A builder of packaging and handling machines needs an industrial AC servo motor for quick, horizontal indexing axes. The drive in the cabinet supplies three phases from 400 V mains and reads a two-pole resolver. The motor bolts to a metal machine plate, gets no cooling air, and needs no holding brake. Cable runs differ between machines, so fitters must be able to aim each outlet forward, to its own side or rearward.

The builder buys about 6,000 motors a year under a frame contract and reopens the price every year. This is a middle-priced product: cost counts in every piece, but a stopped line costs the builder more than a motor. The maker is a medium-sized motor firm with machining, presswork, winding, painting and test benches. It has the usual suppliers of castings, forgings, bar, profiles, sheet, mouldings, sintered parts, rubber, electronics and catalogue parts.

| Need | Target or limit |
|---|---|
| Rated output | 3.1 N m at 3000 rpm |
| Peak torque | 15 N m for half a second |
| Rotor inertia | at most 2.5 kg cm² |
| Shaft load | 600 N across at the middle of the shaft end, with 100 N along |
| Bearing life under that load | at least 15,000 h at 3000 rpm |
| Length behind the flange face | at most 185 mm, outlets in any position |
| Height above the shaft axis | at most 100 mm, with outlets |
| Body section | within the 100 mm square flange; M8 bolts go in from the motor's side |
| Mass | at most 4.5 kg |
| Flange | pilot 95 j6, 3 mm high; four 9 mm holes on a 115 mm circle |
| Shaft end | 19 k6 × 40 mm, 6 mm keyway, M6 centre thread |
| Pilot and face run-out | DIN 42955 R, 0.04 mm |
| Outlets | M23 power, with winding temperature; M23 signal |
| Surroundings | −15 to 40 °C, IP64 |

The designer's answer:

## Torque without a heavy rotor

Rated output is 3.1 N m × 314 rad/s = 0.97 kW. The 15 N m peak sizes the torque path, and the inertia limit sizes the rotor.

I take a 50 mm rotor in a 51 mm bore with a 40 mm stack. Ten poles of surface magnets lie under a 0.3 mm glass band, which leaves a 0.5 mm running gap. Inertia is estimated at 1.9 kg cm².

With a gap field of 0.9 T, a pole carries 0.64 × 0.9 T × 16 mm × 40 mm = 0.37 mWb. Each phase has four coils of 112 turns in series. At 250 Hz that gives 4.44 × 250 × 448 × 0.933 × 0.37 mWb ≈ 170 V, or about 295 V between lines at no load. The drop across the winding comes on top: from its inductance it has to be worked out whether 400 V mains still drives rated torque at 3000 rpm, or the coils need fewer turns. The torque constant is 3 × 170 / 314 = 1.6 N m/A, so rated torque takes 1.9 A. The peak is estimated at 14.6 A, because the iron saturates.

| Choice | Taken | Alternative | Why it loses |
|---|---|---|---|
| Rotor | 50 mm, 40 mm long | 60 mm, 28 mm long | same D²L, but inertia rises about 1.4 times, to some 2.7 kg cm² |
| Stator | twelve teeth wound singly, then joined | one-piece ring, needle wound | a 2.5 mm needle lane cuts the coil's room from 53 to 42 mm²; 35 mm² of wire would fill 82 %, and square-packed round wire reaches 79 % |
| Housing | extruded tube | cast pot | 1.5° of draft over 96 mm adds 2.5 mm a side to machine away |
| Located bearing | rear | front | the resolver would shift as the shaft warms |

Two magnet rows stand 3° apart. Ten poles and twelve teeth cog every 6°, so the rows oppose each other. One sheet serves both rows, turned over for the second.

## Heat in the winding

A phase uses 54 m of 0.56 mm wire, about 3.8 ohm cold and 5.4 ohm at 130 °C. Copper loss at rated current is then 3 × 1.9² × 5.4 = 58 W. The body's sides, 0.06 m² at 10 W/m²K and 70 K rise, shed about 42 W. The machine plate must take the rest and the iron loss, so continuous torque depends on the mounting. A sensor on one coil lets the drive protect the winding.

At peak current the copper warms about 25 K/s, or 12 K in half a second.

Aramid liners cover the slot sides and moulded caps the tooth ends. A moulded ring at the rear keeps the links of the three phases in separate grooves.

## Holding iron in aluminium when both are hot

The welded stator is ground to 88.10–88.12 mm and the housing seat is 88 M7, so the fit is 0.10 to 0.155 mm tight. With the housing at 100 °C and the iron at 110 °C, aluminium gains 0.07 mm on steel and 0.03 mm remains. That is estimated to hold 130 N m against 15. At 110 and 120 °C, which the 70 K rise above allows, 0.02 mm still holds about 85 N m. Retaining compound fills the seat, and a set screw in a stator notch fixes the angle.

## Shaft, bearings and resolver

The bearing centres are 96.5 mm apart and the load acts 35 mm ahead of the front one.

- **Front, 6204:** 600 × 131.5 / 96.5 = 818 N. With a 12.7 kN rating, (12,700 / 818)³ million turns is about 20,800 h.
- **Rear, 6202:** 218 N across, and 100 N plus up to 125 N of spring force along, make an equivalent 505 N. With a 7.65 kN rating that is about 19,000 h.

The front bearing floats against a wave washer that gives 50 to 125 N. The rear one is fixed between shoulder and circlip inside, and between shoulder and clamp plate outside. The price is that the shaft end moves about 0.1 mm against the flange as the motor warms.

The shaft is weakest at the keyway. Taking only the 15.45 mm circle left beside it, bending gives 25 MPa and torsion 21 MPa, or 44 MPa combined. Tripled for the notch, that is 132 MPa against the 250 MPa or so that C45 bears in rotating bending. At the rotor core, 15 N m / 11 mm on 40 × 0.7 mm of key tab is 49 MPa, and the sheet yields near 300.

## A square body with room for four bolts

Flats 64 mm wide keep the body at 100 mm. Between them the corners step in to a 49 mm radius, which leaves 8.5 mm from housing to bolt axis, and 7.2 mm at the cove behind the ear; an M8 socket head needs 6.5 mm. The body screws crowd into the edges of the flats, and only 1.0 mm of housing remains beside the M4 threads. That stays open: the threads' hold in so thin a wall has to be worked out and tested before release, and if it is too little the screw rows must move inward.

## Pieces and how they are made

| Piece | Material | Process |
|---|---|---|
| Housing | aluminium 6063-T6 | extruded, sawn, bored, tapped |
| Front shield, rear cap | aluminium A380 | die-cast, seats turned |
| Rear cover | aluminium A380 | die-cast to size |
| Cover gasket | silicone foam | die cut |
| Shaft | steel C45 | turned, milled, ground |
| Stator and rotor laminations | M400-50A | stamped |
| Tooth insulators, link ring | PPS-GF40 | injection moulded |
| Balancing plates | stainless 304 | stamped, reamed |
| Clamp plate | steel DC01 | stamped, tapped, zinc plated |

At 6,000 motors a year, dies and moulds can be shared over enough pieces. Shield and cap need draft, and machining stock at their seats. On each, spigot and bearing seat are turned in one chucking. The shield's pilot and flange face are left 0.2 mm full, for a last cut on the assembled motor. Bearings, magnets, resolver, wire, papers, O-rings, screws and the complete M23 swivel connectors are bought.

## Leads that follow a swivel

Phase and sensor leads pass a bushing in the bearing wall, where a tie takes their pull. They rise through the connector base close to the swivel's axis, so turning mainly twists them. The earth lead starts at a bare boss in the cap, and its pin makes contact first. The resolver's leads end in a keyed plug.

## Assembly and service

1. Wind the segments, close and weld the ring, grind it, add the link ring, test and impregnate.
2. Heat the housing to 180 °C. Its seat opens 0.32 mm, so the stator drops in. Turn in the set screw.
3. Clamp the rear bearing in the cap and fit the cap.
4. Guide the balanced rotor in from the front between centres, because the magnets pull hard. Fit circlip, washer and shield. Tie the winding's leads down inside the cap and insulate their ends, which carry about 98 V at 1000 rpm when the body turns. Cover the shaft gap against chips, hold the shaft still between centres, and finish-turn pilot and flange face while the body revolves round it.
5. Fit the resolver and set its angle, fit the connectors, and close the cover.

For service, the clamp screws come out from behind. Once the shield is off, the rotor leaves forward with rear bearing and clamp plate, since the 49.5 mm plate passes the 51 mm bore.

## Check against the brief

| Target | Verdict |
|---|---|
| 3.1 N m at 3000 rpm | to be tested on a machine plate |
| 15 N m peak | torque path holds by estimate, except that the housing's M4 threads stay open; current and heating to be tested |
| Inertia 2.5 kg cm² | estimated 1.9; to be tested |
| Shaft load and 15,000 h | fatigue life met at each bearing, with about 19,000 h at the rear; grease life to be tested |
| Length 185 mm | met: 151 with outlets forward, 168 at the worst angle rearward |
| Height 100 mm | met: 90 |
| Body section and bolt access | met |
| Mass 4.5 kg | 3.9 by estimate; to be weighed |
| Flange and shaft end | met as drawn: 95 j6 × 3 mm, 9 mm holes on 115 mm, 19 k6 × 40 mm, 6 P9, M6; the shaft's diameter is held from +0.002 to +0.015 mm, since a tolerance that starts at 0 would reach 0.002 mm below k6 |
| Run-out 0.04 mm | missed on tolerances alone: the front bearing's play in its seat can give 0.084 |
| Outlets | met: forward, own side and rearward |
| −15 to 40 °C, IP64 | to be tested |
| Price | not costed |

Run-out is the main weakness. Each spigot can sit up to 0.046 mm off centre, and opposite errors tilt the shaft. Pilot and flange face are therefore finish-turned on the assembled motor, about its own shaft axis. That costs an operation on each motor, and a new gauging whenever shield or cap has been off.

The cut can't take out the front bearing's play in its seat, up to 0.025 mm from the H7 bore and 0.011 mm from the ring. If the ring lies on one side during the cut and on the other afterwards, the pilot stands 0.036 × 113 / 96.5 = 0.042 mm off the axis, and a dial shows twice that, 0.084 mm. Every motor is therefore gauged. On one that is over the limit, a push sideways on the shaft end moves the ring back across its seat, and the motor is gauged again. The next side load can move it over once more. Its end castings stay put, since seating them again would undo the cut. Before release a closer front seat has to be worked out, in which the ring still slides under 50 N of spring force; the model doesn't have it yet.

There is no oil seal. A 0.3 mm gap has to stop splashes, and the front bearing's own seals must stop dust. If the IP64 test shows otherwise, the shield needs a shaft seal. Doing without one saves friction and a wearing part, but it rules out oil standing at the shaft.

design.py (build123d, millimetres) builds the pieces and their assembly, and ends with product, the parts list, where each made piece names the folder of its shop programs. Its other words: bodies: what moves as one, the first standing still; joins: how the copies of a body hold; joints: a tree, each at 0 in the pose drawn; after: joints that move first; holds_by: the pair that keeps a setting, or hand, or load; flexible: thin and springy; cables: drawn only; order: each copy with the way it comes from, and how far; show: about six seconds of the product at work; stands: false if it is held, hung or bolted down; mounted: what a wall, door or bench holds; in_place: wound, tied or threaded where it sits; carries: the load of its use; yearly: how many are made in a year; spec: the ratings, loads, sizes and flows of such a product; drives: what moves each axis; tolerances: datums, sizes and fits that matter, by piece. Part 1 of 2:

FILE: design.py
"""Synchronous AC servo motor, 100 mm flange: 400 V, 3000 rpm, 3.1 N m, resolver, no brake.

Pieces on the motor's axis are drawn along z, with +z toward the shaft end and +y up.
Connector pieces are drawn about their swivel: z up from the cap's top face, the barrel toward +x.
"""
import math

from build123d import *


# Body
FLAT = 50  # axis to each of the four flats
STEP = 32  # half the width of a flat
CORNER_R = 49  # the corners are stepped in to this arc
EDGE_R, ROOT_R = 1, 0.5
SHIELD_L, HOUSING_L, CAP_L, COVER_L = 18, 96, 31, 5
SCREW_OUT = 45.3  # axis to the rows of body screws
FRONT_ACROSS, REAR_ACROSS = 29, 28.3  # along those rows
STOCK = 0.5  # on cast faces that are machined
CHAMFER = 0.5
DRAFT_OUT, DRAFT_IN, DRAFT_CAP = 1.5, 2.5, 0.9
PITCH = {2.5: 0.45, 3: 0.5, 4: 0.7, 5: 0.8, 6: 1}
CLEAR = {2.5: 2.9, 3: 3.4, 4: 4.5, 5: 5.5}
DRILL_POINT = 140

# Flange, DIN 42948 form A: pilot 95 j6, four holes on a 115 circle
EAR_T, EAR_R, EAR_BLEND = 10, 7, 1.3
PILOT_D, PILOT_H = 95, 3
BOLT_CIRCLE, BOLT_HOLE = 115, 9
NOTCH_W, NOTCH_DEEP = 10, 6
RECESS_R, RECESS_Z = 45, -2  # inside the pilot; it clears a hub that is drawn onto the shaft's shoulder

# Spigots of shield and cap, with their O-rings
REGISTER_D, REGISTER_L = 92, 7.5
SPIGOT_D, SPIGOT_L, SPIGOT_INNER_R = REGISTER_D - 0.04, 6.5, 43.2
GROOVE_D, GROOVE_W, GROOVE_AT = 89.6, 2, 2
O_RING_BORE, O_RING_CORD = 89.5, 1.5

# Bearings 6204-2RS and 6202-2RS: bore, outside, width, rim of the inner ring
FRONT_BEARING, REAR_BEARING = (20, 47, 14, 28.6), (15, 35, 11, 21.4)
FRONT_SEAT_D, REAR_SEAT_D = FRONT_BEARING[0] + 0.01, REAR_BEARING[0] + 0.01  # the top of k5
FRONT_BEARING_Z = -22  # its rear face, from the flange face
REAR_BEARING_Z = -3  # its rear face, from the cap's joint face
WAVE_OD, WAVE_ID, WAVE_T, WAVE_HIGH = 46.6, 39.2, 0.6, 2  # WAVE_HIGH: its room, which the bearings' play and heat open to about 2.2
WAVE_DRAWN = WAVE_HIGH + 0.3  # free it is 3.3 high, and gives 84 N a millimetre
CIRCLIP_GROOVE, CIRCLIP_SLOT, CIRCLIP_T = 14.3, 1.1, 1
CIRCLIP_B, CIRCLIP_LUG, CIRCLIP_WIDE, CIRCLIP_GAP, CIRCLIP_HOLE = 2.2, 3.6, 3.4, 3.3, 1.7

# Inside the front shield
SHIELD_FLOOR_Z = RECESS_Z - 4
FRONT_HUB_R, FRONT_HUB_Z = 27, FRONT_BEARING_Z - 1
WAVE_SEAT_Z = FRONT_BEARING_Z + FRONT_BEARING[2] + WAVE_HIGH
SHAFT_GAP_D = 20.6  # this version has no oil seal: the gap stops splashes, the bearing's lips and its greased seat stop dust
RIB_T, RIB_H, RIBS = 3.5, 14, 8
LOBE_CORE = ((14, 47.1, 1.5), (22.6, 45.4, 2.9), -7)  # pockets in the joint face: two centres with their radii, and the floor
EAR_CORE = (50.2, 9, 3, -3.5)  # pockets in the flange face: radius, long, wide, floor
CAST_FILLET = 0.8
FRONT_SCREW_L, FRONT_TAP, FRONT_DRILL = 20, 10, 12.5

# Rear cap
POCKET_X, POCKET_Y, POCKET_R, POCKET_Z = 38.8, 23.6, 5, -7
CAP_SCREW_L, CAP_TAP, CAP_DRILL = 16, 11, 13.5
WALL_T = 3  # the bearing wall
ROOM_R, ROOM_SIDE, ROOM_TOP, ROOM_FILLET, ROOM_DRAFT = 42, (91, 38), (52, 87), 4, 1.8
REAR_HUB_R, REAR_HUB_FRONT, REAR_HUB_BACK = 22, 7.7, -13  # the bearing stands 0.3 proud, for the clamp plate to bear on
SHOULDER_D = 30  # behind the rear bearing
BOSS_CIRCLE_R, BOSS_R = 21.5, 4.2
CLAMP_ANGLE, RESOLVER_ANGLE = 90, 30  # first of three screws each
CLAMP_D, CLAMP_BORE, CLAMP_T, CLAMP_SCREW_L = 49.5, 24.2, 3, 25  # even loose on the shaft's neck, the plate passes the stator's bore
WINDOW_D, WINDOW_R, WINDOW_ANGLE = 12, 32.5, 60  # for the winding's leads
BUSH_BORE, BUSH_FLANGE, BUSH_LIP, BUSH_BARB = 9.5, 14.5, 1.5, 0.4
TIE_BUNDLE, TIE_W, TIE_T, TIE_HEAD = 6.2, 2.5, 1, (5, 3.6, 4.7)
BUNDLE_BELOW, BUNDLE_GATHER = 10, 0.4  # under a connector the leads close to this share of their pins' spread
THIN_LEAD, SENSOR_LEAD, THICK_LEAD = 0.9, 1.3, 1.6
EARTH_X, EARTH_BOSS_R = 35, 4.5
LUG_D, LUG_T, LUG_L, LUG_BARREL, SPRING_WASHER_T = 8, 0.8, 11, 3.3, 0.9
BOSS_SCREW_L, BOSS_TAP, BOSS_DRILL = 8, 8.3, 9.5  # resolver and earth screws

# Rear cover
COVER_LUG_T, COVER_RECESS_X, COVER_RECESS_Y, COVER_EDGE_R = 3, 24, 40, 0.7
COVER_SCREW_L, COVER_TAP, COVER_DRILL = 8, 5.8, 6.7
GASKET_W, GASKET_T, GASKET_GAP = 3, 2, 1.35  # self-adhesive closed-cell silicone foam, squeezed by a third
GASKET_STRETCH = 0.25  # it is cut this much a side under the lip that it hugs
LIP_PLAY, LIP_T, LIP_H, COVER_HOLLOW = 0.3, 2, 1.5, 2

# Stator: 12 teeth
TEETH, STATOR_D, STATOR_BORE = 12, 88, 51
SHRINK = 0.1  # at least, 0.16 at most; with the housing at 100 C and the iron at 110 C, 0.03 is left and holds 130 N m
CORE_RING_D = STATOR_D + SHRINK
STACK_L, SHEET_T, STACK_Z = 40, 0.5, -62  # STACK_Z: its middle, from the flange face
SHEETS = round(STACK_L / SHEET_T)
TOOTH_W, TIP_W, TIP_Y, NECK_Y, YOKE_Y, SHEET_CORNER = 6.6, 11, 25.9, 27, 38.8, 0.3
TONGUE_R, TONGUE_AT, TONGUE_PLAY, WELD_NOTCH_R = 0.8, 41.9, 0.06, 0.5
PEG_AT, PEG_D, PEG_L, PEG_PLAY = (4.5, 40.9), 1.5, 2.5, 0.1  # two holes in each yoke locate the insulators
BACK_NOTCH_W, BACK_NOTCH_DEEP = 2.6, 1.2  # the winder grips each segment here, and the lock screw enters the lowest one
LOCK_THREAD, LOCK_L, LOCK_DOG_D, LOCK_DOG_L = 4, 6, 2.5, 1.25  # ISO 4028
LEAD_IN_D, HOUSING_BORE, SEAT_RELIEF = 89, 86, 2  # before and behind the stator's seat

# Winding and its insulation
PAPER_T, PAPER_OVER, PAPER_FLAP = 0.25, 3, 4  # slot liner: past each end of the stack, and folded over the coil; these are the creepage paths to the iron
SLOT_PLAY = 0.3  # left free on each side of a slot's middle
INSULATOR_INNER_Y, INSULATOR_OUTER_Y, INSULATOR_DRAFT = 25.8, 40.3, 0.5
SADDLE_R, SADDLE_WALL = 1, 1.4
SADDLE_H = PAPER_OVER + SADDLE_R
INSULATOR_FOOT = (11.6, 42, 1.4)  # it carries the pegs: wide, its outer edge, thick
INNER_FLANGE_H, OUTER_FLANGE_H, WIRE_NOTCH = 8, 12, (5.5, 1.6, 2.5)  # notch: from the middle, wide, deep
COIL_Y0, COIL_Y1, COIL_X = NECK_Y + PAPER_T, YOKE_Y - PAPER_T, TOOTH_W / 2 + PAPER_T
SEPARATOR, SEPARATOR_R = (0.5, 12, 60), 34  # in the six slots that two phases share
SENSOR, SENSOR_COIL, SENSOR_Y = (9, 3.6, 2.8), 3, 30.5
PHASES = [(0, 1, 6, 7), (2, 3, 8, 9), (4, 5, 10, 11)]  # the coils of U, W and V, in series, counted anticlockwise as seen from the shaft end
SENSE = [1, -1, -1, 1] * (TEETH // 4)  # all coils are wound alike; those marked -1 are connected backward, as ten poles on twelve teeth need
ENTER, LEAVE, TAP_ANGLE = -1, 1, 8  # a coil's two ends, and how far they stand from its middle

# Link ring: a groove for each phase, and an inner one for the leads and the star
TRACK_W, TRACK_DEEP, TRACK_WALL, RING_FLOOR = 2, 2, 1, 1.5
STAR_R, RING_RIM_R = 29, 41.2
PHASE_R = [STAR_R + (3 - n) * (TRACK_W + TRACK_WALL) for n in range(3)]
RING_H = RING_FLOOR + TRACK_DEEP
RING_SLOT, RING_LUG = (4.6, 1.8), (2.4, 1.4, 2)  # slot: long, wide; lug: long, wide, high
SENSOR_WINDOW, SENSOR_WINDOW_ANGLE = (4.8, 4.6), 77
LINK_D, LINK_BEND = 0.9, 3  # the coil's wire in glass sleeving
STAR_POINT, STAR_ANGLE = (9, 4, 3.5), 300

# Rotor: 10 poles in two rows
POLES, SKEW, BAND_D, BAND_T = 10, 3, 50, 0.3
MAGNET_L, MAGNET_W, MAGNET_T, MAGNET_EDGE, MAGNET_PLAY = 19.7, 12.6, 3, 1.1, 0.1
MAGNET_SEAT = BAND_D / 2 - BAND_T - MAGNET_T
CORE_R, CORE_BORE, CORE_PRESS = 23.1, 24, 0.06
CORE_HOLE, CORE_HOLE_R = 5, 16.8
TAB_WAY_W, TAB_WAY_Y, TAB_PLAY, TAB_RELIEF = 5, 10.2, 0.1, 0.6  # the shaft's groove for the laminations' key tab: width, and floor from the axis
BALANCE_T = 3

# Shaft end, DIN 748 form E with a DIN 6885 A keyway, 6 P9
SHAFT_D, SHAFT_L, SHAFT_CHAMFER = 19.01, 40, 1  # SHAFT_D: within 19 k6
KEY_W, KEY_L, KEY_DEEP, KEY_Z = 6, 32, 3.55, 21  # 3.5 to 3.6 deep
KEY_FIT = (-0.042, -0.012)  # ISO 286 P9
KEYWAY_W = KEY_W + sum(KEY_FIT) / 2
KEYWAY_TURN = -28  # from the top
CENTRE_D, CENTRE_TAP, CENTRE_DRILL = 9.6, 16, 21  # DIN 332 D M6
COLLAR_D, TAIL_NECK_D, TAIL_SHOULDER_D, TAIL_SHOULDER_L = 27, 23, 19.5, 0.8
TAIL_D, TAIL_THREAD, TAIL_PITCH, TAIL_L, RELIEF_D, RELIEF_W = 9.5, 8, 1, 6, 6.6, 2
TAIL_CENTRE_D = 2.5
TAIL_FLAT_Y, TAIL_FLAT_L = 4.2, 11  # in line with the core's key groove, it clocks the resolver to the magnets: from the axis, and from the nut

# Resolver, size 15
RESOLVER_D, RESOLVER_BODY_D, RESOLVER_L, RESOLVER_Z = 37, 33.6, 16, -7
RESOLVER_ROTOR_D, RESOLVER_BORE, RESOLVER_GAP = 20, 9.52, 0.25
RESOLVER_BLOCK, RESOLVER_BLOCK_R, RESOLVER_LEAD_ANGLE = (5, 12, 5), 15.6, 120  # its socket, and the radius of the mouth
RESOLVER_PLUG, RESOLVER_PLUG_IN, RESOLVER_PLUG_PITCH = (6, 10.5, 3), 4, 1.5
RESOLVER_PROUD = 1  # its collar stands this far out of the hub
CLEAT_D, CLEAT_T, CLEAT_HEEL = 9, 2.5, 2  # CLEAT_HEEL: from the screw to the heel
NUT_AF, NUT_T = 13, 4

# Angled swivel connectors, size 1, M23 x 1
PLUG_Y, PLUG_Z = 16, -12.8  # from the middle, and from the cap's joint face
POWER_TURN, SIGNAL_TURN = 1, -3
BASE_W, BASE_R, BASE_T, BASE_H, BASE_SCREWS, BASE_SCALLOP = 25.6, 2.8, 2.2, 9.8, 19.8, 2.7
SWIVEL_Z, SWIVEL_D, NECK_D = 12.6, 20, 24
STOP_LUG = (-6.2, 2.5, 1.3, 13.4)  # x, long, thick, high
ELBOW_D, HOOD_D, BARREL_Z, PLUG_H = 25, 24.4, 28, 40
WAIST_D, WAIST_Z = 23.2, 21  # the elbow flares from here to its foot
CROWN_STEP_X, CROWN_STEP, CROWN_EDGE_R = 2.5, 0.2, 0.5
SPINE_W, SPINE_BACK, SPINE_FOOT, HOOD_FRONT, HOOD_SCREW_X = 10.5, -15.6, 14.6, 21.2, -11.7
SEAM = [(-20, 42), (-9.5, 31.3), (-4.5, 31.3), (13, 13.8)]  # between elbow and hood
FLUTES = [(34, -2), (44, -5), (55, -5), (71, -1.5)]  # degrees from the top, and where each begins
FLUTE_R, FLUTE_END, FLUTE_SWEEP = 0.35, 20, (4, 7)  # the first one sweeps up at its rear end: long, degrees
LOW_FLUTE = (11.5, 20.6)  # where it begins, and its height
PAD = (10.9, 7, 9.2, 12)  # the hood's side pads: x, long, high, from the middle
BARREL_D, BARREL_NECK_D, BARREL_BORE, BARREL_FROM, BARREL_END = 23, 21.8, 19.4, 14, 40
RIDGE_X, THREAD_X, SIGNAL_TURNS, POWER_TURNS = 25.2, 27.6, 11, 7
LOCK_FLATS = (48, 95, 168, 265, 288)  # channels of the quick lock and parting flats, from the top
NECK_FLATS, NECK_FLAT_AF = (72, 252), 21.1
INSERT_END, PIN_END, EARTH_LEAD = 29, 37, 2  # the earth pin makes first and breaks last
PIN_FROM, PIN_SHOULDER = BARREL_FROM + 4, INSERT_END - 3  # the crimp barrels lie sunk in the insert
WIRE_WAY_D, PAD_GASKET_BORE, PAD_GASKET_D, PAD_GASKET_T, PAD_GASKET_GAP = 15, 17.5, 22.5, 1, 0.8
PLUG_SCREW_L, PLUG_TAP, PLUG_DRILL, HOOD_SCREW_L = 6, 4.5, 5.2, 12
PHASE_PINS, EARTH_PIN = [(5, -1), (0, -5), (-5, -1)], (0, 0.5)  # U, V, W, and earth

# Places along the axis, from the flange face
CAP_Z = -SHIELD_L - HOUSING_L
COVER_Z = CAP_Z - CAP_L
STACK_FRONT, STACK_BACK = STACK_Z + STACK_L / 2, STACK_Z - STACK_L / 2
COLLAR_Z = STACK_FRONT + BALANCE_T
CORE_SEAT_END = STACK_BACK - BALANCE_T - 1
RING_Z = STACK_BACK - OUTER_FLANGE_H
CLAMP_Z = CAP_Z + REAR_BEARING_Z + REAR_BEARING[2]
TAB_WAY_END = CLAMP_Z - TAB_WAY_W / 2
CIRCLIP_Z = CAP_Z + REAR_BEARING_Z
TAIL_Z = CAP_Z + RESOLVER_Z
NUT_Z = TAIL_Z - RESOLVER_L
SHAFT_BACK = NUT_Z - TAIL_L


def tan(degrees):
    return math.tan(math.radians(degrees))


def polar(radius, degrees):
    return radius * math.cos(math.radians(degrees)), radius * math.sin(math.radians(degrees))


def four(x, y):
    return [(x, y), (-x, y), (-x, -y), (x, -y)]


FLANGE_BOLTS = [polar(BOLT_CIRCLE / 2, 45 + 90 * k) for k in range(4)]
FRONT_SCREWS = four(SCREW_OUT, FRONT_ACROSS) + four(FRONT_ACROSS, SCREW_OUT)
CAP_SCREWS, COVER_SCREWS = four(SCREW_OUT, REAR_ACROSS), four(REAR_ACROSS, SCREW_OUT)
CLAMP_SCREWS = [polar(BOSS_CIRCLE_R, CLAMP_ANGLE + 120 * k) for k in range(3)]
RESOLVER_SCREWS = [polar(BOSS_CIRCLE_R, RESOLVER_ANGLE + 120 * k) for k in range(3)]
WINDOW = polar(WINDOW_R, WINDOW_ANGLE)
PEGS = four(*PEG_AT)[:2]
RESOLVER_SOCKET = Rot(0, 0, RESOLVER_LEAD_ANGLE) * Pos(RESOLVER_BLOCK_R, 0, -RESOLVER_L - RESOLVER_BLOCK[2] / 2)
BASE_HOLES = four(BASE_SCREWS / 2, BASE_SCREWS / 2)
PLUG_SCREWS = [(side * PLUG_Y + x, PLUG_Z + z) for side in (1, -1) for x, z in BASE_HOLES]
SENSOR_PINS = [polar(6, angle) for angle in (73, 107, 40, 140)]  # the sensor's two lie furthest from the phases; the last two places are the brake's
SIGNAL_PINS = [polar(5.8, 10 + 40 * k) for k in range(9)] + [polar(2.2, 90 + 120 * k) for k in range(3)]


def half_section(points, rounded=()):
    """A profile of (radius, z) points, to be revolved about z; the corners listed in rounded get a casting's fillet."""
    with BuildSketch(Plane.XZ) as profile:
        Polygon(*points, align=None)
        for corner in rounded:
            fillet(profile.vertices().sort_by_distance(points[corner])[0], CAST_FILLET)
    return profile.sketch


def drafted(outline, start, end, angle):
    """A prism that has the outline at z = start and narrows toward z = end; a negative angle widens it."""
    way = 1 if end > start else -1
    with BuildPart() as prism:
        extrude(Pos(0, 0, start) * outline, amount=abs(end - start), dir=(0, 0, way))
        sides = [face for face in prism.faces() if abs(face.normal_at().Z) < 0.5]
        draft(sides, Plane((0, 0, start), z_dir=(0, 0, way)), angle)
    return prism.part


def cored(outline, face, floor, angle):
    """A cast pocket from z = face to z = floor, with draft and a rounded floor."""
    with BuildPart() as pocket:
        add(drafted(outline, face, floor, angle))
        fillet(pocket.faces().sort_by(Axis.Z)[0 if floor < face else -1].edges(), CAST_FILLET)
    return pocket.part


def tapped_hole(d, tap, drill):
    """A blind thread from z = 0 down, with the rest of its core hole and the drill's point."""
    core = (d - PITCH[d]) / 2
    with BuildPart() as hole:
        revolve(half_section([(0, 0), (d / 2, 0), (d / 2, -tap), (core, -tap), (core, -drill), (0, -drill - core / tan(DRILL_POINT / 2))]), Axis.Z)
    return hole.part


def body_outline(flat=FLAT, inset=0.0, pockets=False):
    """The body's section: four flats, the corners stepped in; inset follows the castings' draft."""
    edge = EDGE_R + flat - FLAT
    with BuildSketch() as section:
        Rectangle(2 * flat, 2 * (STEP - inset))
        Rectangle(2 * (STEP - inset), 2 * flat)
        Circle(CORNER_R - inset)
        if pockets:
            with Locations(*four(POCKET_X - inset + FLAT / 2, POCKET_Y - inset + FLAT / 2)):
                RectangleRounded(FLAT, FLAT, POCKET_R + inset, mode=Mode.SUBTRACT)
        corners = section.vertices()
        on_flats = [v for v in corners if abs(max(abs(v.X), abs(v.Y)) - flat) < 0.01]
        roots = [v for v in corners if abs(math.hypot(v.X, v.Y) - CORNER_R + inset) < 0.01 and min(abs(v.X), abs(v.Y)) > STEP - 1]
        fillet(on_flats, edge)
        fillet([v for v in section.vertices() if any(v.distance_to(root) < 0.01 for root in roots)], ROOT_R)
    return section.sketch


def room_outline(grow=0.0):
    """The mouth of the cap's rear room, which the cover's lip and the gasket follow."""
    with BuildSketch() as room:
        Circle(ROOM_R)
        Rectangle(*ROOM_SIDE)
        Rectangle(*ROOM_TOP)
        fillet(room.vertices(), ROOM_FILLET)
        if grow:
            offset(amount=grow)
    return room.sketch


def spigot_stock(face, way):
    """The cast boss that a spigot is turned from; it stands on z = face and points along way."""
    tip, outer = face + way * (SPIGOT_L + STOCK), REGISTER_D / 2 + STOCK
    return half_section([(0, face), (outer + SPIGOT_L * tan(DRAFT_OUT), face), (outer, tip), (0, tip)])


def spigot_cut(face, way):
    """What the lathe takes from a joint face and its spigot."""
    r, groove, far = SPIGOT_D / 2, GROOVE_D / 2, 1.5 * FLAT
    points = [(far, 0), (r, 0), (r, GROOVE_AT), (groove, GROOVE_AT), (groove, GROOVE_AT + GROOVE_W), (r, GROOVE_AT + GROOVE_W), (r, SPIGOT_L - CHAMFER),
              (r - CHAMFER, SPIGOT_L), (SPIGOT_INNER_R - 1, SPIGOT_L), (SPIGOT_INNER_R - 1, SPIGOT_L + 2), (far, SPIGOT_L + 2)]
    return half_section([(radius, face + way * z) for radius, z in points])


def hub_rib():
    """A gusset from the front hub down to the floor round it."""
    with BuildPart() as rib:
        with BuildSketch(mode=Mode.PRIVATE) as foot:
            with Locations(((FRONT_HUB_R + SPIGOT_INNER_R) / 2 - 2, 0)):
                Rectangle(SPIGOT_INNER_R - FRONT_HUB_R, RIB_T)
        add(drafted(foot.sketch, SHIELD_FLOOR_Z, SHIELD_FLOOR_Z - RIB_H, DRAFT_IN))
        with BuildSketch(Plane.XZ):
            Polygon((0, 0), (SPIGOT_INNER_R - 4, 0), (SPIGOT_INNER_R - 4, SHIELD_FLOOR_Z), (FRONT_HUB_R, SHIELD_FLOOR_Z - RIB_H), (0, SHIELD_FLOOR_Z - RIB_H), align=None)
        extrude(amount=RIB_T, both=True, mode=Mode.INTERSECT)
    return rib.part


def lobe_core(side, face):
    """A pocket that takes the lump out of the wall beside a screw."""
    (x0, y0, r0), (x1, y1, r1), floor = LOBE_CORE
    along, turn = math.hypot(x1 - x0, y1 - y0), math.degrees(math.atan2(y1 - y0, side * (x1 - x0)))
    lean = math.degrees(math.acos((r0 - r1) / along))
    (ax, ay), (bx, by) = polar(r0, lean), polar(r1, lean)
    with BuildSketch() as pocket:
        with BuildLine():
            ThreePointArc((ax, ay), (-r0, 0), (ax, -ay))
            Line((ax, -ay), (along + bx, -by))
            ThreePointArc((along + bx, -by), (along + r1, 0), (along + bx, by))
            Line((along + bx, by), (ax, ay))
        make_face()
    return cored(Pos(side * x0, y0) * Rot(0, 0, turn) * pocket.sketch, face, floor, DRAFT_IN)


def ear_blend(half, both=False):
    """The section of the cove behind the ears, at a wall that stands half from the axis."""
    foot = half + EAR_BLEND
    with BuildSketch(Plane.XZ) as cove:
        with Locations((0, -EAR_T)):
            Rectangle(foot, EAR_BLEND, align=(Align.MIN, Align.MAX))
        with Locations((foot, -EAR_T - EAR_BLEND)):
            Circle(EAR_BLEND, mode=Mode.SUBTRACT)
        if both:
            mirror(about=Plane.YZ)
    return cove.sketch


def front_casting():
    """The front shield as it leaves the die, which parts behind the ears."""
    seat, gap = FRONT_BEARING[1] / 2 - STOCK, SHAFT_GAP_D / 2 - STOCK
    back, hub_top, top = -SHIELD_L - STOCK, FRONT_HUB_Z - STOCK, PILOT_H + STOCK
    tip = -SHIELD_L - SPIGOT_L - STOCK
    with BuildPart() as casting:
        with BuildSketch(mode=Mode.PRIVATE) as plate:
            RectangleRounded(2 * FLAT + 1.2, 2 * FLAT + 1.2, EAR_R + 0.6)
        add(drafted(plate.sketch, -EAR_T, STOCK, DRAFT_OUT))
        add(drafted(body_outline(FLAT + STOCK, -(SHIELD_L - EAR_T) * tan(DRAFT_OUT)), -EAR_T, back, DRAFT_OUT))
        revolve(ear_blend(CORNER_R), Axis.Z)
        for turn in (0, 90):
            extrude(Rot(0, 0, turn) * ear_blend(STEP, both=True), amount=FLAT + STOCK / 2, both=True)
        revolve(spigot_stock(-SHIELD_L, -1), Axis.Z)
        revolve(half_section([(0, STOCK), (PILOT_D / 2 + STOCK + 0.2, STOCK), (PILOT_D / 2 + STOCK, top), (0, top)]), Axis.Z)
        revolve(half_section([(0, RECESS_Z), (RECESS_R - CHAMFER, RECESS_Z), (RECESS_R, top), (0, top)], rounded=[1]), Axis.Z, mode=Mode.SUBTRACT)
        with BuildSketch(Plane.XZ) as room:  # round the hub
            Polygon((FRONT_HUB_R + (SHIELD_FLOOR_Z - hub_top) * tan(DRAFT_IN), SHIELD_FLOOR_Z), (SPIGOT_INNER_R - (SHIELD_FLOOR_Z - tip) * tan(DRAFT_IN), SHIELD_FLOOR_Z),
                    (SPIGOT_INNER_R, tip), (0, tip), (0, hub_top), (FRONT_HUB_R, hub_top), align=None)
            fillet(room.vertices().group_by(Axis.Y)[-1], 1.5)
        revolve(axis=Axis.Z, mode=Mode.SUBTRACT)
        with PolarLocations(0, RIBS):
            add(hub_rib())
        for place in [Rot(0, 0, 90 * k) for k in range(4)]:
            add([place * lobe_core(side, back) for side in (1, -1)], mode=Mode.SUBTRACT)
        radius, long, wide, floor = EAR_CORE
        with BuildSketch(mode=Mode.PRIVATE) as pocket:
            SlotOverall(long, wide, rotation=90)
        with PolarLocations(radius, 4, 45):
            add(cored(pocket.sketch, STOCK, floor, 2 * DRAFT_IN), mode=Mode.SUBTRACT)
        floor = WAVE_SEAT_Z - STOCK
        revolve(half_section([(0, 0), (gap - 0.3, 0), (gap, floor), (seat - 0.5, floor), (seat + 0.2, hub_top), (0, hub_top)], rounded=[3]), Axis.Z, mode=Mode.SUBTRACT)
        for x, y in FRONT_SCREWS:  # open notches for the screw heads
            with BuildSketch(mode=Mode.PRIVATE) as notch:
                out = (x + math.copysign(NOTCH_W, x), y) if abs(x) > abs(y) else (x, y + math.copysign(NOTCH_W, y))
                SlotCenterPoint(((x + out[0]) / 2, (y + out[1]) / 2), (x, y), NOTCH_W)
            add(drafted(notch.sketch, -NOTCH_DEEP, 1, -DRAFT_IN), mode=Mode.SUBTRACT)
        with Locations(*[(x, y, back) for x, y in FRONT_SCREWS]):  # cored, drilled later
            Cone(2, 1.5, -NOTCH_DEEP - back, align=(Align.CENTER, Align.CENTER, Align.MIN), mode=Mode.SUBTRACT)
        with Locations(*[(x, y, -EAR_T) for x, y in FLANGE_BOLTS]):
            Cone(BOLT_HOLE / 2 - 0.8, BOLT_HOLE / 2 - 0.25, EAR_T + STOCK, align=(Align.CENTER, Align.CENTER, Align.MIN), mode=Mode.SUBTRACT)
    return casting.part


def make_front_shield():
    seat, pilot = FRONT_BEARING[1] / 2, PILOT_D / 2
    with BuildPart() as shield:
        add(front_casting())
        revolve(spigot_cut(-SHIELD_L, -1), Axis.Z, mode=Mode.SUBTRACT)
        revolve(half_section([(0, 1), (SHAFT_GAP_D / 2, 1), (SHAFT_GAP_D / 2, WAVE_SEAT_Z), (seat, WAVE_SEAT_Z), (seat, FRONT_HUB_Z + CHAMFER), (seat + CHAMFER, FRONT_HUB_Z),
                              (FRONT_HUB_R + 1, FRONT_HUB_Z), (FRONT_HUB_R + 1, FRONT_HUB_Z - 2), (0, FRONT_HUB_Z - 2)]), Axis.Z, mode=Mode.SUBTRACT)
        revolve(half_section([(1.5 * FLAT, 0), (pilot, 0), (pilot, PILOT_H - CHAMFER), (pilot - CHAMFER, PILOT_H), (RECESS_R - 2, PILOT_H), (RECESS_R - 2, PILOT_H + 2),
                              (1.5 * FLAT, PILOT_H + 2)]), Axis.Z, mode=Mode.SUBTRACT)
        with BuildSketch():  # the flats are milled flush with the housing
            RectangleRounded(2 * FLAT, 2 * FLAT, EAR_R)
        extrude(amount=2 * SHIELD_L, both=True, mode=Mode.INTERSECT)
        with Locations(*FLANGE_BOLTS):
            Hole(BOLT_HOLE / 2)
        with Locations(*FRONT_SCREWS):
            Hole(CLEAR[4] / 2)
    return shield.part


def housing_bore():
    """(radius, z) along the housing's bore, from the front face at z = 0."""
    register, seat, shoulder, back = REGISTER_D / 2, STATOR_D / 2, STACK_BACK + SHIELD_L, -HOUSING_L
    return [(register + 1, 0), (register, -1), (register, -REGISTER_L), (LEAD_IN_D / 2, -REGISTER_L), (LEAD_IN_D / 2, STACK_FRONT + SHIELD_L + 3),
            (seat, STACK_FRONT + SHIELD_L + 1), (seat, shoulder + SEAT_RELIEF), (seat + 0.45, shoulder + SEAT_RELIEF / 2), (seat + 0.45, shoulder), (HOUSING_BORE / 2, shoulder),
            (HOUSING_BORE / 2, back + REGISTER_L), (register, back + REGISTER_L), (register, back + 1), (register + 1, back)]


def make_housing():
    with BuildPart() as housing:
        extrude(body_outline(), amount=-HOUSING_L)
        revolve(half_section([(0, 0), *housing_bore(), (0, -HOUSING_L)]), Axis.Z, mode=Mode.SUBTRACT)
        with Locations(*FRONT_SCREWS):
            add(tapped_hole(4, FRONT_TAP, FRONT_DRILL), mode=Mode.SUBTRACT)
        with Locations(*[Pos(x, y, -HOUSING_L) * Rot(180, 0, 0) for x, y in CAP_SCREWS]):
            add(tapped_hole(5, CAP_TAP, CAP_DRILL), mode=Mode.SUBTRACT)
        with Locations(Pos(0, -FLAT, STACK_Z + SHIELD_L) * Rot(90, 0, 0)):  # for the stator's lock screw, in the underside
            Hole(LOCK_THREAD / 2, FLAT - STEP)
    return housing.part


def cap_casting():
    """The rear cap as it leaves the die, which parts at the joint face."""
    back, front_top, back_top = -CAP_L - STOCK, REAR_HUB_FRONT + STOCK, REAR_HUB_BACK - STOCK
    seat, resolver, shoulder = REAR_BEARING[1] / 2 - STOCK, RESOLVER_D / 2 - STOCK, SHOULDER_D / 2 - STOCK
    flat, low = FLAT + 0.8, (Align.CENTER, Align.CENTER, Align.MIN)
    lean = (STOCK - POCKET_Z) * tan(DRAFT_CAP)
    with BuildPart() as casting:
        add(drafted(body_outline(flat), STOCK, POCKET_Z, DRAFT_CAP))
        add(drafted(body_outline(flat - lean, lean, pockets=True), POCKET_Z, back, DRAFT_CAP))
        add(drafted(room_outline(), back, -WALL_T, ROOM_DRAFT), mode=Mode.SUBTRACT)
        revolve(spigot_stock(0, 1), Axis.Z)
        Cone(SPIGOT_INNER_R - (SPIGOT_L + STOCK) * tan(DRAFT_IN), SPIGOT_INNER_R, SPIGOT_L + STOCK, align=low, mode=Mode.SUBTRACT)
        front, rear = front_top, -WALL_T - back_top  # heights of the hub on each side of the wall
        Cone(REAR_HUB_R, REAR_HUB_R - front * tan(DRAFT_IN), front, align=low)
        with Locations(*CLAMP_SCREWS):
            Cone(BOSS_R, BOSS_R - front * tan(DRAFT_IN), front, align=low)
        with Locations((0, 0, back_top)):
            Cone(REAR_HUB_R, REAR_HUB_R + rear * tan(DRAFT_OUT), rear, align=low)
            with Locations(*CLAMP_SCREWS, *RESOLVER_SCREWS):
                Cone(BOSS_R, BOSS_R + rear * tan(DRAFT_OUT), rear, align=low)
            with Locations((EARTH_X, 0)):
                Cone(EARTH_BOSS_R, EARTH_BOSS_R + rear * tan(DRAFT_OUT), rear, align=low)
        for z in (0, -WALL_T):  # both faces of the bearing wall
            wall = casting.faces().filter_by(Plane.XY).filter_by_position(Axis.Z, z - 0.01, z + 0.01).sort_by(SortBy.AREA)[-1]
            fillet(wall.edges(), CAST_FILLET)
        revolve(half_section([(0, front_top), (seat + 0.2, front_top), (seat - 0.3, REAR_BEARING_Z + STOCK), (shoulder + 0.2, REAR_BEARING_Z + STOCK), (shoulder - 0.1, RESOLVER_Z - STOCK),
                              (resolver - 0.2, RESOLVER_Z - STOCK), (resolver + 0.2, back_top), (0, back_top)], rounded=[2, 5]), Axis.Z, mode=Mode.SUBTRACT)
        with Locations((*WINDOW, -WALL_T)):
            Cone(WINDOW_D / 2 - 0.5, WINDOW_D / 2 - 0.2, WALL_T, align=low, mode=Mode.SUBTRACT)
        with Locations(*[(x, y, POCKET_Z) for x, y in CAP_SCREWS]):  # cored, drilled later
            Cone(2, 2.5, STOCK - POCKET_Z, align=low, mode=Mode.SUBTRACT)
    return casting.part


def make_rear_cap():
    seat, resolver, shoulder, rim = REAR_BEARING[1] / 2, RESOLVER_D / 2, SHOULDER_D / 2, BOSS_CIRCLE_R + BOSS_R + 1
    with BuildPart() as cap:
        add(cap_casting())
        revolve(spigot_cut(0, 1), Axis.Z, mode=Mode.SUBTRACT)
        revolve(half_section([(0, REAR_HUB_FRONT + 2), (rim, REAR_HUB_FRONT + 2), (rim, REAR_HUB_FRONT), (seat + CHAMFER, REAR_HUB_FRONT), (seat, REAR_HUB_FRONT - CHAMFER),
                              (seat, REAR_BEARING_Z), (shoulder, REAR_BEARING_Z), (shoulder, RESOLVER_Z), (resolver, RESOLVER_Z), (resolver, REAR_HUB_BACK + CHAMFER),
                              (resolver + CHAMFER, REAR_HUB_BACK), (rim, REAR_HUB_BACK), (rim, REAR_HUB_BACK - 2), (0, REAR_HUB_BACK - 2)]), Axis.Z, mode=Mode.SUBTRACT)
        with Locations((0, 0, -CAP_L)):  # flats and rear face are milled
            Box(2 * FLAT, 2 * FLAT, 2 * CAP_L, align=(Align.CENTER, Align.CENTER, Align.MIN), mode=Mode.INTERSECT)
        with Locations((EARTH_X, 0, REAR_HUB_BACK - 1)):  # bare spot face for the earth lug
            Cylinder(EARTH_BOSS_R + 0.5, 2, mode=Mode.SUBTRACT)
        for places, d in ((CAP_SCREWS, CLEAR[5]), (CLAMP_SCREWS, CLEAR[3]), ([WINDOW], WINDOW_D)):
            with Locations(*places):
                Hole(d / 2)
        for places, z, hole in ((COVER_SCREWS, -CAP_L, tapped_hole(3, COVER_TAP, COVER_DRILL)), (RESOLVER_SCREWS, REAR_HUB_BACK, tapped_hole(3, BOSS_TAP, BOSS_DRILL)),
                                ([(EARTH_X, 0)], REAR_HUB_BACK, tapped_hole(4, BOSS_TAP, BOSS_DRILL))):
            with Locations(*[Pos(x, y, z) * Rot(180, 0, 0) for x, y in places]):
                add(hole, mode=Mode.SUBTRACT)
        with Locations(*[Pos(side * PLUG_Y, FLAT, PLUG_Z) * Rot(-90, 0, 0) for side in (1, -1)]):
            Cylinder(WIRE_WAY_D / 2, FLAT - STEP, align=(Align.CENTER, Align.CENTER, Align.MAX), mode=Mode.SUBTRACT)
        with Locations(*[Pos(x, FLAT, z) * Rot(-90, 0, 0) for x, z in PLUG_SCREWS]):
            add(tapped_hole(2.5, PLUG_TAP, PLUG_DRILL), mode=Mode.SUBTRACT)
    return cap.part


def make_rear_cover():
    with BuildPart() as cover:
        add(drafted(body_outline(FLAT, CAP_L * tan(DRAFT_CAP), pockets=True), 0, -COVER_L, 2))
        fillet(cover.faces().sort_by(Axis.Z)[0].edges(), COVER_EDGE_R)
        with BuildSketch(mode=Mode.PRIVATE) as recess:
            RectangleRounded(FLAT / 2, FLAT / 2, POCKET_R)
        with Locations(*four(COVER_RECESS_X + FLAT / 4, COVER_RECESS_Y + FLAT / 4)):  # for the screw heads
            add(drafted(recess.sketch, -COVER_LUG_T, -COVER_L - 1, -5), mode=Mode.SUBTRACT)
        add(drafted(room_outline(GASKET_W + 0.3), 0, -GASKET_GAP, 5), mode=Mode.SUBTRACT)
        add(drafted(room_outline(-LIP_PLAY), -GASKET_GAP, LIP_H, 5))  # the lip that finds the cap's mouth
        add(drafted(room_outline(-LIP_PLAY - LIP_T), LIP_H, -COVER_HOLLOW, 5), mode=Mode.SUBTRACT)
        fillet(cover.edges().filter_by_position(Axis.Z, -COVER_HOLLOW - 0.01, -COVER_HOLLOW + 0.01).filter_by(lambda edge: edge.bounding_box().size.Z < 0.01), CAST_FILLET)
        with Locations(*[(x, y, -COVER_LUG_T / 2) for x, y in COVER_SCREWS]):
            Cone(CLEAR[3] / 2, CLEAR[3] / 2 + 0.25, COVER_LUG_T, mode=Mode.SUBTRACT)
    return cover.part


def make_cover_gasket():
    with BuildPart() as gasket:
        extrude(room_outline(GASKET_W), amount=GASKET_T)
        extrude(room_outline(-LIP_PLAY - GASKET_STRETCH), amount=GASKET_T, mode=Mode.SUBTRACT)
    return gasket.part


def make_clamp_plate():
    with BuildPart() as plate:
        with BuildSketch():
            Circle(CLAMP_D / 2)
            Circle(CLAMP_BORE / 2, mode=Mode.SUBTRACT)
        extrude(amount=CLAMP_T)
        with Locations(*CLAMP_SCREWS):
            Hole(3 / 2)  # M3
    return plate.part


def shaft_profile():
    """(radius, z) along the shaft, from its output end to its tail."""
    end, front, collar, core = SHAFT_D / 2, FRONT_SEAT_D / 2, COLLAR_D / 2, (CORE_BORE + CORE_PRESS) / 2
    shoulder, rear, groove, tail, relief, thread = (d / 2 for d in (TAIL_SHOULDER_D, REAR_SEAT_D, CIRCLIP_GROOVE, TAIL_D, RELIEF_D, TAIL_THREAD))
    neck, c = TAIL_NECK_D / 2, CHAMFER
    return [(end - SHAFT_CHAMFER, SHAFT_L), (end, SHAFT_L - SHAFT_CHAMFER), (end, 0), (front, 0), (front, FRONT_BEARING_Z),
            (collar - c, FRONT_BEARING_Z), (collar, FRONT_BEARING_Z - c), (collar, COLLAR_Z), (core, COLLAR_Z), (core, CORE_SEAT_END), (neck, CORE_SEAT_END - 2),
            (neck, CLAMP_Z + TAIL_SHOULDER_L + c), (neck - c, CLAMP_Z + TAIL_SHOULDER_L), (shoulder, CLAMP_Z + TAIL_SHOULDER_L), (shoulder, CLAMP_Z),
            (rear, CLAMP_Z), (rear, CIRCLIP_Z), (groove, CIRCLIP_Z),
            (groove, CIRCLIP_Z - CIRCLIP_SLOT), (rear, CIRCLIP_Z - CIRCLIP_SLOT), (rear, TAIL_Z + c), (rear - c, TAIL_Z), (tail, TAIL_Z),
            (tail, NUT_Z + RELIEF_W + tail - thread), (thread, NUT_Z + RELIEF_W), (relief, NUT_Z + RELIEF_W), (relief, NUT_Z), (thread, NUT_Z),
            (thread, SHAFT_BACK + 0.8), (thread - 0.8, SHAFT_BACK)]


def make_shaft():
    with BuildPart() as shaft:
        revolve(half_section([(0, SHAFT_L - CENTRE_D / 2 / tan(30)), (CENTRE_D / 2, SHAFT_L), *shaft_profile(),
                              (TAIL_CENTRE_D / 2, SHAFT_BACK), (0, SHAFT_BACK + TAIL_CENTRE_D / 2 / tan(30))]), Axis.Z)
        with Locations((0, 0, SHAFT_L)):
            add(tapped_hole(6, CENTRE_TAP, CENTRE_DRILL), mode=Mode.SUBTRACT)
        with BuildSketch(Plane.XZ.offset(KEY_DEEP - SHAFT_D / 2)):
            with Locations((0, KEY_Z)):
                SlotOverall(KEY_L, KEYWAY_W, rotation=90)
        extrude(amount=-KEY_W, mode=Mode.SUBTRACT)
        with BuildSketch(Plane.XZ.offset(-TAB_WAY_Y)):  # it runs out at the rear of the neck
            SlotCenterPoint((0, (STACK_FRONT + TAB_WAY_END) / 2), (0, STACK_FRONT), TAB_WAY_W)
        extrude(amount=-KEY_W, mode=Mode.SUBTRACT)
        with BuildSketch(Plane.XZ.offset(-TAIL_FLAT_Y)):
            SlotCenterPoint((0, NUT_Z + TAIL_FLAT_L / 2), (0, NUT_Z + TAIL_FLAT_L), TAB_WAY_W)
        extrude(amount=-KEY_W, mode=Mode.SUBTRACT)
    return shaft.part


def make_stator_lamination():
    half, back = 180 / TEETH, CORE_RING_D / 2
    with BuildPart() as lamination:
        with BuildSketch() as sheet:
            side = [(TIP_W / 2, TIP_Y - 3), (TIP_W / 2, TIP_Y), (TOOTH_W / 2, NECK_Y), (TOOTH_W / 2, YOKE_Y), (YOKE_Y * tan(half), YOKE_Y), (FLAT * tan(half), FLAT)]
            Polygon(*side, *[(-x, y) for x, y in reversed(side)], align=None)
            Circle(back, mode=Mode.INTERSECT)
            Circle(STATOR_BORE / 2, mode=Mode.SUBTRACT)
            with Locations((0, back)):
                Rectangle(BACK_NOTCH_W, 2 * BACK_NOTCH_DEEP, mode=Mode.SUBTRACT)
            fillet([v for v in sheet.vertices() if abs(v.X) < TIP_W / 2 + 0.1], SHEET_CORNER)
            with Locations(polar(TONGUE_AT, 90 + half)):
                Circle(TONGUE_R)
            with Locations(polar(TONGUE_AT, 90 - half)):
                Circle(TONGUE_R + TONGUE_PLAY, mode=Mode.SUBTRACT)
            with Locations(polar(back, 90 + half), polar(back, 90 - half)):  # the weld's bead stays under the fit
                Circle(WELD_NOTCH_R, mode=Mode.SUBTRACT)
            with Locations(*PEGS):
                Circle((PEG_D + PEG_PLAY) / 2, mode=Mode.SUBTRACT)
        extrude(amount=SHEET_T)
    return lamination.part


def make_lock_screw():
    """ISO 4028; the end of its dog point lies on z = 0."""
    r, dog, c = LOCK_THREAD / 2, LOCK_DOG_D / 2, 0.3
    with BuildPart() as part:
        revolve(half_section([(0, 0), (dog - c, 0), (dog, c), (dog, LOCK_DOG_L), (r - c, LOCK_DOG_L), (r, LOCK_DOG_L + c), (r, LOCK_L - c), (r - c, LOCK_L), (0, LOCK_L)]), Axis.Z)
        with BuildSketch(Plane.XY.offset(LOCK_L)):
            RegularPolygon(1, 6, major_radius=False)
        extrude(amount=-2.5, mode=Mode.SUBTRACT)
    return part.part


def slot_x(y):
    """How far an insulator or slot liner reaches from its tooth's middle, at height y."""
    return y * tan(180 / TEETH) - SLOT_PLAY


def coil_x(y):
    """How far a coil reaches, inside its liner's flaps."""
    return slot_x(y) - PAPER_T / math.cos(math.pi / TEETH)


def make_slot_liner():
    """One strip of paper along tip, tooth and yoke; its flaps are folded over the coil after winding."""
    with BuildPart() as liner:
        with BuildSketch() as section:
            Polygon((TOOTH_W / 2, NECK_Y), (slot_x(NECK_Y), NECK_Y), (slot_x(YOKE_Y), YOKE_Y), (TOOTH_W / 2, YOKE_Y), align=None)
            fillet(section.vertices(), SHEET_CORNER)
            Polygon((COIL_X, COIL_Y0), (coil_x(COIL_Y0), COIL_Y0), (coil_x(COIL_Y1), COIL_Y1), (COIL_X, COIL_Y1), align=None, mode=Mode.SUBTRACT)
            with Locations((TOOTH_W, (NECK_Y + YOKE_Y) / 2)):
                Rectangle(TOOTH_W, YOKE_Y - NECK_Y - 2 * PAPER_FLAP, align=(Align.MIN, Align.CENTER), mode=Mode.SUBTRACT)
        extrude(amount=STACK_L / 2 + PAPER_OVER, both=True)
    return liner.part


def winding_room():
    """The channel between an insulator's flanges that the wire runs in."""
    with BuildPart() as room:
        with BuildSketch(mode=Mode.PRIVATE) as channel:
            with Locations((0, (NECK_Y + YOKE_Y) / 2)):
                Rectangle(FLAT / 2, YOKE_Y - NECK_Y)
        add(drafted(channel.sketch, 0, OUTER_FLANGE_H, -INSULATOR_DRAFT))
        with BuildSketch(Plane.XZ) as saddle:
            Trapezoid(TOOTH_W, SADDLE_H, 90 - 2 * INSULATOR_DRAFT, align=(Align.CENTER, Align.MIN))
            fillet(saddle.vertices().group_by(Axis.Y)[-1], SADDLE_R)
        extrude(amount=-FLAT, mode=Mode.SUBTRACT)
    return room.part


def saddle_hollow():
    with BuildSketch() as hollow:
        with Locations((0, (NECK_Y + YOKE_Y) / 2)):
            RectangleRounded(TOOTH_W - 2 * SADDLE_WALL, YOKE_Y - NECK_Y - 0.2, 1)
    return cored(hollow.sketch, 0, SADDLE_H - SADDLE_WALL, 1)


def make_tooth_insulator():
    """An end cap: it stands on the stack's end face, and the slot liners lap its saddle and flanges."""
    with BuildPart() as insulator:
        with BuildSketch(mode=Mode.PRIVATE) as plan:
            corner = INSULATOR_OUTER_Y - TONGUE_R  # cut off, so that the neighbour's tongue slides past
            side = [(slot_x(INSULATOR_INNER_Y), INSULATOR_INNER_Y), (slot_x(corner), corner), (slot_x(corner) - TONGUE_R, INSULATOR_OUTER_Y)]
            Polygon(*side, *[(-x, y) for x, y in reversed(side)], align=None)
        add(drafted(plan.sketch, 0, OUTER_FLANGE_H, INSULATOR_DRAFT))
        wide, edge, thick = INSULATOR_FOOT
        with BuildSketch(mode=Mode.PRIVATE) as foot:
            with Locations((0, edge)):
                RectangleRounded(wide, edge - YOKE_Y - 0.3, 1, align=(Align.CENTER, Align.MAX))
        add(drafted(foot.sketch, 0, thick, 2))
        with Locations(*[(x, y, -PEG_L) for x, y in PEGS]):
            Cone(PEG_D / 2 - 0.15, PEG_D / 2, PEG_L, align=(Align.CENTER, Align.CENTER, Align.MIN))
        add(winding_room(), mode=Mode.SUBTRACT)
        add(saddle_hollow(), mode=Mode.SUBTRACT)
        with Locations((0, NECK_Y, INNER_FLANGE_H)):
            Box(FLAT, TOOTH_W, OUTER_FLANGE_H, align=(Align.CENTER, Align.CENTER, Align.MIN), mode=Mode.SUBTRACT)
        x, wide, deep = WIRE_NOTCH
        with BuildSketch(Plane.XZ):  # two notches hold the wire's ends during winding; the middle one takes a lug of the link ring
            with Locations(*[(side * x, OUTER_FLANGE_H - deep / 2) for side in (1, 0, -1)]):
                Trapezoid(wide, deep, 85, rotation=180)
        extrude(amount=-FLAT, mode=Mode.SUBTRACT)
    return insulator.part


def coil_end(y):
    """How far the end turns stand from the stack's middle, at height y."""
    return STACK_L / 2 + SADDLE_H + coil_x(y) - COIL_X

def make_coil():
    # 112 turns of 0.63 over the enamel fill two thirds of the 53 mm2 inside a liner; they are drawn as one block
    bend = SADDLE_R + PAPER_T
    with BuildPart() as coil:
        for y in (COIL_Y0, COIL_Y1):  # the layers build up toward the yoke
            with BuildSketch(Plane.XZ.offset(-y)):
                RectangleRounded(2 * coil_x(y), 2 * coil_end(y), bend + (coil_x(y) - COIL_X) / 2)
        loft(ruled=True)
        with BuildSketch(Plane.XZ):
            RectangleRounded(2 * COIL_X, STACK_L + 2 * SADDLE_H, SADDLE_R)
        extrude(amount=-FLAT, mode=Mode.SUBTRACT)
    return coil.part


def tap_angle(k, end):
    """Where the current enters or leaves coil k."""
    return 360 / TEETH * k + end * SENSE[k] * TAP_ANGLE


def links(coils):
    """(from, to) in degrees for the three links of one phase."""
    return [(tap_angle(k, LEAVE), tap_angle(m, ENTER)) for k, m in zip(coils, coils[1:])]


def ring_slots():
    """(radius, degrees) of the slot that each of the 24 coil ends comes through; it reaches out the way that the wire bends."""
    ends = [(radius, at, to) for radius, coils in zip(PHASE_R, PHASES) for link in links(coils) for at, to in (link, link[::-1])]
    ends += [(STAR_R, tap_angle(coils[0], ENTER), WINDOW_ANGLE) for coils in PHASES] + [(STAR_R, tap_angle(coils[-1], LEAVE), STAR_ANGLE) for coils in PHASES]
    return [(radius, at + math.degrees(math.copysign(RING_SLOT[0] / 2 - 1, to - at) / radius)) for radius, at, to in ends]


def make_link_ring():
    """It lies on the rear insulators with its face z = 0, and carries the links between the coils, a wall between each two phases."""
    inner, outer, lean = STAR_R - TRACK_W / 2 - TRACK_WALL, PHASE_R[0] + TRACK_W / 2 + TRACK_WALL, 0.05
    with BuildPart() as carrier:
        revolve(half_section([(inner, 0), (RING_RIM_R, 0), (RING_RIM_R - lean, -RING_FLOOR), (outer, -RING_FLOOR), (outer - lean, -RING_H), (inner + lean, -RING_H)]), Axis.Z)
        with BuildSketch(Plane.XZ):
            with Locations(*[(radius, -RING_H) for radius in (*PHASE_R, STAR_R)]):
                Trapezoid(TRACK_W + 2 * lean, TRACK_DEEP, 88.5, align=(Align.CENTER, Align.MIN))
        revolve(axis=Axis.Z, mode=Mode.SUBTRACT)
        with BuildSketch():
            with Locations(*[Rot(0, 0, angle) * Pos(radius, 0) for radius, angle in ring_slots()]):
                SlotOverall(*RING_SLOT, rotation=90)
        extrude(amount=-RING_FLOOR, mode=Mode.SUBTRACT)
        with BuildSketch(mode=Mode.PRIVATE) as window:  # for the sensor's leads
            with Locations(Rot(0, 0, SENSOR_WINDOW_ANGLE) * Pos((STAR_R + PHASE_R[-1]) / 2, 0)):
                RectangleRounded(*SENSOR_WINDOW, 1.2)
        add(drafted(window.sketch, 0, -RING_H, -1), mode=Mode.SUBTRACT)
        long, wide, high = RING_LUG
        with BuildSketch(mode=Mode.PRIVATE) as lug:
            Rectangle(long, wide)
        with PolarLocations(RING_RIM_R - long / 2 - 0.2, 3, 360 / TEETH):  # these centre and clock it
            add(drafted(lug.sketch, 0, high, 5))
    return carrier.part


def make_phase_separator():
    with BuildPart() as strip:
        Box(*SEPARATOR)
    return strip.part


def sleeved(length, width, height):
    """A small part in shrunk sleeving, flat where it is bonded down."""
    with BuildPart() as part:
        Box(length, width, height, align=(Align.CENTER, Align.CENTER, Align.MIN))
        fillet(part.edges().filter_by(Axis.X).group_by(Axis.Z)[-1], 0.45 * min(width, height))
    return part.part


def make_temperature_sensor():
    return sleeved(*SENSOR)


def make_star_point():
    return sleeved(*STAR_POINT)


def make_rotor_lamination():
    """The key tab stands half the skew off the middle between two poles, so that sheets turned over give the second row its offset."""
    half, tip = (TAB_WAY_W - TAB_PLAY) / 2, TAB_WAY_Y + 2 * TAB_PLAY
    with BuildPart() as lamination:
        with BuildSketch() as sheet:
            Circle(CORE_R)
            with PolarLocations(MAGNET_SEAT + MAGNET_T / 2, POLES, SKEW / 2):  # flat seats, with a nib between each two
                Rectangle(MAGNET_T, MAGNET_W + MAGNET_PLAY, mode=Mode.SUBTRACT)
            with PolarLocations(CORE_HOLE_R, POLES, SKEW / 2):  # these lower the inertia
                Circle(CORE_HOLE / 2, mode=Mode.SUBTRACT)
            Circle(CORE_BORE / 2, mode=Mode.SUBTRACT)
            with Locations((0, tip)):
                Rectangle(2 * half, CORE_BORE / 2 - tip + TAB_RELIEF, align=(Align.CENTER, Align.MIN))
            fillet([v for v in sheet.vertices() if abs(v.X) < TAB_WAY_W and abs(v.Y - tip) < 0.01], 0.3)
            with Locations(*[(side * (half + TAB_RELIEF - 0.05), CORE_BORE / 2 - TAB_RELIEF / 2) for side in (1, -1)]):
                Circle(TAB_RELIEF, mode=Mode.SUBTRACT)
        extrude(amount=SHEET_T)
    return lamination.part


def make_magnet():
    with BuildPart() as magnet:
        with BuildSketch():
            with BuildLine():  # thin edges lower the cogging
                Polyline((MAGNET_EDGE, -MAGNET_W / 2), (0, -MAGNET_W / 2), (0, MAGNET_W / 2), (MAGNET_EDGE, MAGNET_W / 2))
                ThreePointArc((MAGNET_EDGE, MAGNET_W / 2), (MAGNET_T, 0), (MAGNET_EDGE, -MAGNET_W / 2))
            make_face()
        extrude(amount=MAGNET_L / 2, both=True)
    return magnet.part


def ring(bore, outside, length):
    with BuildPart() as part:
        with BuildSketch():
            Circle(outside / 2)
            Circle(bore / 2, mode=Mode.SUBTRACT)
        extrude(amount=length)
    return part.part


def make_balancing_plate():
    # Each rotor gets its own balancing holes here; none is drawn
    return ring(CORE_BORE, BAND_D - 2 * BAND_T, BALANCE_T)


def make_magnet_band():
    return ring(BAND_D - 2 * BAND_T, BAND_D, STACK_L + 2 * BALANCE_T)


def ball_track(bore, outside, width, play):
    with BuildPart() as track:
        with Locations((0, 0, width / 2)):
            Torus((bore + outside) / 4, 0.145 * (outside - bore) + play)
    return track.part


def make_inner_ring(bore, outside, width, rim):
    with BuildPart() as inner:
        add(ring(bore, rim, width))
        chamfer(inner.edges().filter_by(GeomType.CIRCLE).group_by(SortBy.RADIUS)[0], 0.6)
        add(ball_track(bore, outside, width, 0.03), mode=Mode.SUBTRACT)
    return inner.part


def make_outer_ring(bore, outside, width, rim):
    # Balls, cage and both seals are drawn as part of this ring
    r0, r1, r2 = rim / 2 + 0.2, outside / 2 - (rim - bore) / 2 * 0.9, outside / 2
    with BuildPart() as outer:
        revolve(half_section([(r0, 0.3), (r1, 0.3), (r1, 0), (r2 - 0.6, 0), (r2, 0.6), (r2, width - 0.6), (r2 - 0.6, width), (r1, width), (r1, width - 0.3), (r0, width - 0.3)]), Axis.Z)
        add(ball_track(bore, outside, width, 0))
    return outer.part


def make_wave_washer():
    wave = (WAVE_DRAWN - WAVE_T) / 2
    rims = [Edge.make_spline([(*polar(d / 2, a), wave + wave * math.cos(math.radians(3 * a))) for a in range(0, 360, 10)], periodic=True) for d in (WAVE_ID, WAVE_OD)]
    with BuildPart() as washer:
        extrude(Face.make_surface_from_curves(*rims), amount=WAVE_T, dir=(0, 0, 1))
    return washer.part


def make_circlip():
    inner, across = CIRCLIP_GROOVE / 2, (CIRCLIP_GAP + CIRCLIP_WIDE) / 2
    down = math.sqrt((inner + CIRCLIP_LUG - CIRCLIP_HOLE) ** 2 - across**2)
    with BuildPart() as circlip:
        with BuildSketch() as flat:
            with Locations((0, 0.2 * CIRCLIP_B)):
                Circle(inner + 0.8 * CIRCLIP_B)
            with Locations((-across, -0.6 * inner), (across, -0.6 * inner)):
                Rectangle(CIRCLIP_WIDE, inner + CIRCLIP_LUG, align=(Align.CENTER, Align.MAX))
            Circle(inner + CIRCLIP_LUG, mode=Mode.INTERSECT)
            Circle(inner, mode=Mode.SUBTRACT)
            Rectangle(CIRCLIP_GAP, inner + 2 * CIRCLIP_LUG, align=(Align.CENTER, Align.MAX), mode=Mode.SUBTRACT)
            fillet(flat.vertices(), 0.15 * CIRCLIP_B)
            with Locations((-across, -down), (across, -down)):
                Circle(CIRCLIP_HOLE / 2, mode=Mode.SUBTRACT)
        extrude(amount=CIRCLIP_T)
    return circlip.part


def make_o_ring():
    with BuildPart() as o_ring:
        Torus((O_RING_BORE + O_RING_CORD) / 2, O_RING_CORD / 2)
    return o_ring.part


def make_lead_bush():
    bore, body, flange = BUSH_BORE / 2, WINDOW_D / 2 - 0.05, BUSH_FLANGE / 2
    with BuildPart() as bush:
        revolve(half_section([(bore, BUSH_LIP - CHAMFER), (bore + CHAMFER, BUSH_LIP), (flange, BUSH_LIP), (flange, 0), (body, 0), (body, -WALL_T), (body + BUSH_BARB, -WALL_T),
                              (body - 0.3, -WALL_T - 2), (bore + 0.3, -WALL_T - 2), (bore, -WALL_T - 1.5)]), Axis.Z)
        with Locations(*[Pos(0, 0, -0.5) * Rot(0, 0, angle) for angle in (0, 90)]):  # slits let the barbs spring
            Box(BUSH_FLANGE, 0.8, 2 * WALL_T, align=(Align.CENTER, Align.CENTER, Align.MAX), mode=Mode.SUBTRACT)
    return bush.part


def make_cable_tie():
    """Drawn tight round the leads, with its tail cut off."""
    r = TIE_BUNDLE / 2
    with BuildPart() as tie:
        with Locations((-r - TIE_T / 2, -r - TIE_HEAD[1] / 2)):
            Box(*TIE_HEAD)
            fillet(tie.edges().filter_by(Axis.Y), TIE_T)
            Box(2 * TIE_T, TIE_HEAD[1], TIE_W + 0.6, mode=Mode.SUBTRACT)  # the ratchet's slot
            Box(TIE_T, TIE_HEAD[1], TIE_W)
        with BuildSketch():
            Circle(r + TIE_T)
            Rectangle(r + TIE_T, r + TIE_T, align=(Align.MAX, Align.MAX))
            Circle(r, mode=Mode.SUBTRACT)
            Rectangle(r, r, align=(Align.MAX, Align.MAX), mode=Mode.SUBTRACT)
        extrude(amount=TIE_W / 2, both=True)
    return tie.part


def make_resolver_stator():
    bore, pilot, body = RESOLVER_ROTOR_D / 2 + RESOLVER_GAP, RESOLVER_D / 2 - 0.02, RESOLVER_BODY_D / 2
    step = REAR_HUB_BACK - RESOLVER_PROUD - RESOLVER_Z  # the servo clamps bear on this shoulder
    with BuildPart() as stator:
        revolve(half_section([(bore, 0), (pilot - CHAMFER, 0), (pilot, -CHAMFER), (pilot, step), (body, step), (body, -RESOLVER_L), (bore, -RESOLVER_L)]), Axis.Z)
        with Locations(RESOLVER_SOCKET):
            Box(*RESOLVER_BLOCK, align=(Align.MAX, Align.CENTER, Align.CENTER))
            add(make_resolver_plug(), mode=Mode.SUBTRACT)
    return stator.part


def make_resolver_plug():
    """Six ways and a key rib; the socket's mouth lies at x = 0."""
    long, wide, high = RESOLVER_PLUG
    with BuildPart() as plug:
        with BuildSketch(Plane.YZ.offset(-RESOLVER_PLUG_IN)):
            Rectangle(wide, high)
            with Locations((wide / 4, -high / 2)):
                Rectangle(1, 1)
        extrude(amount=long)
    return plug.part
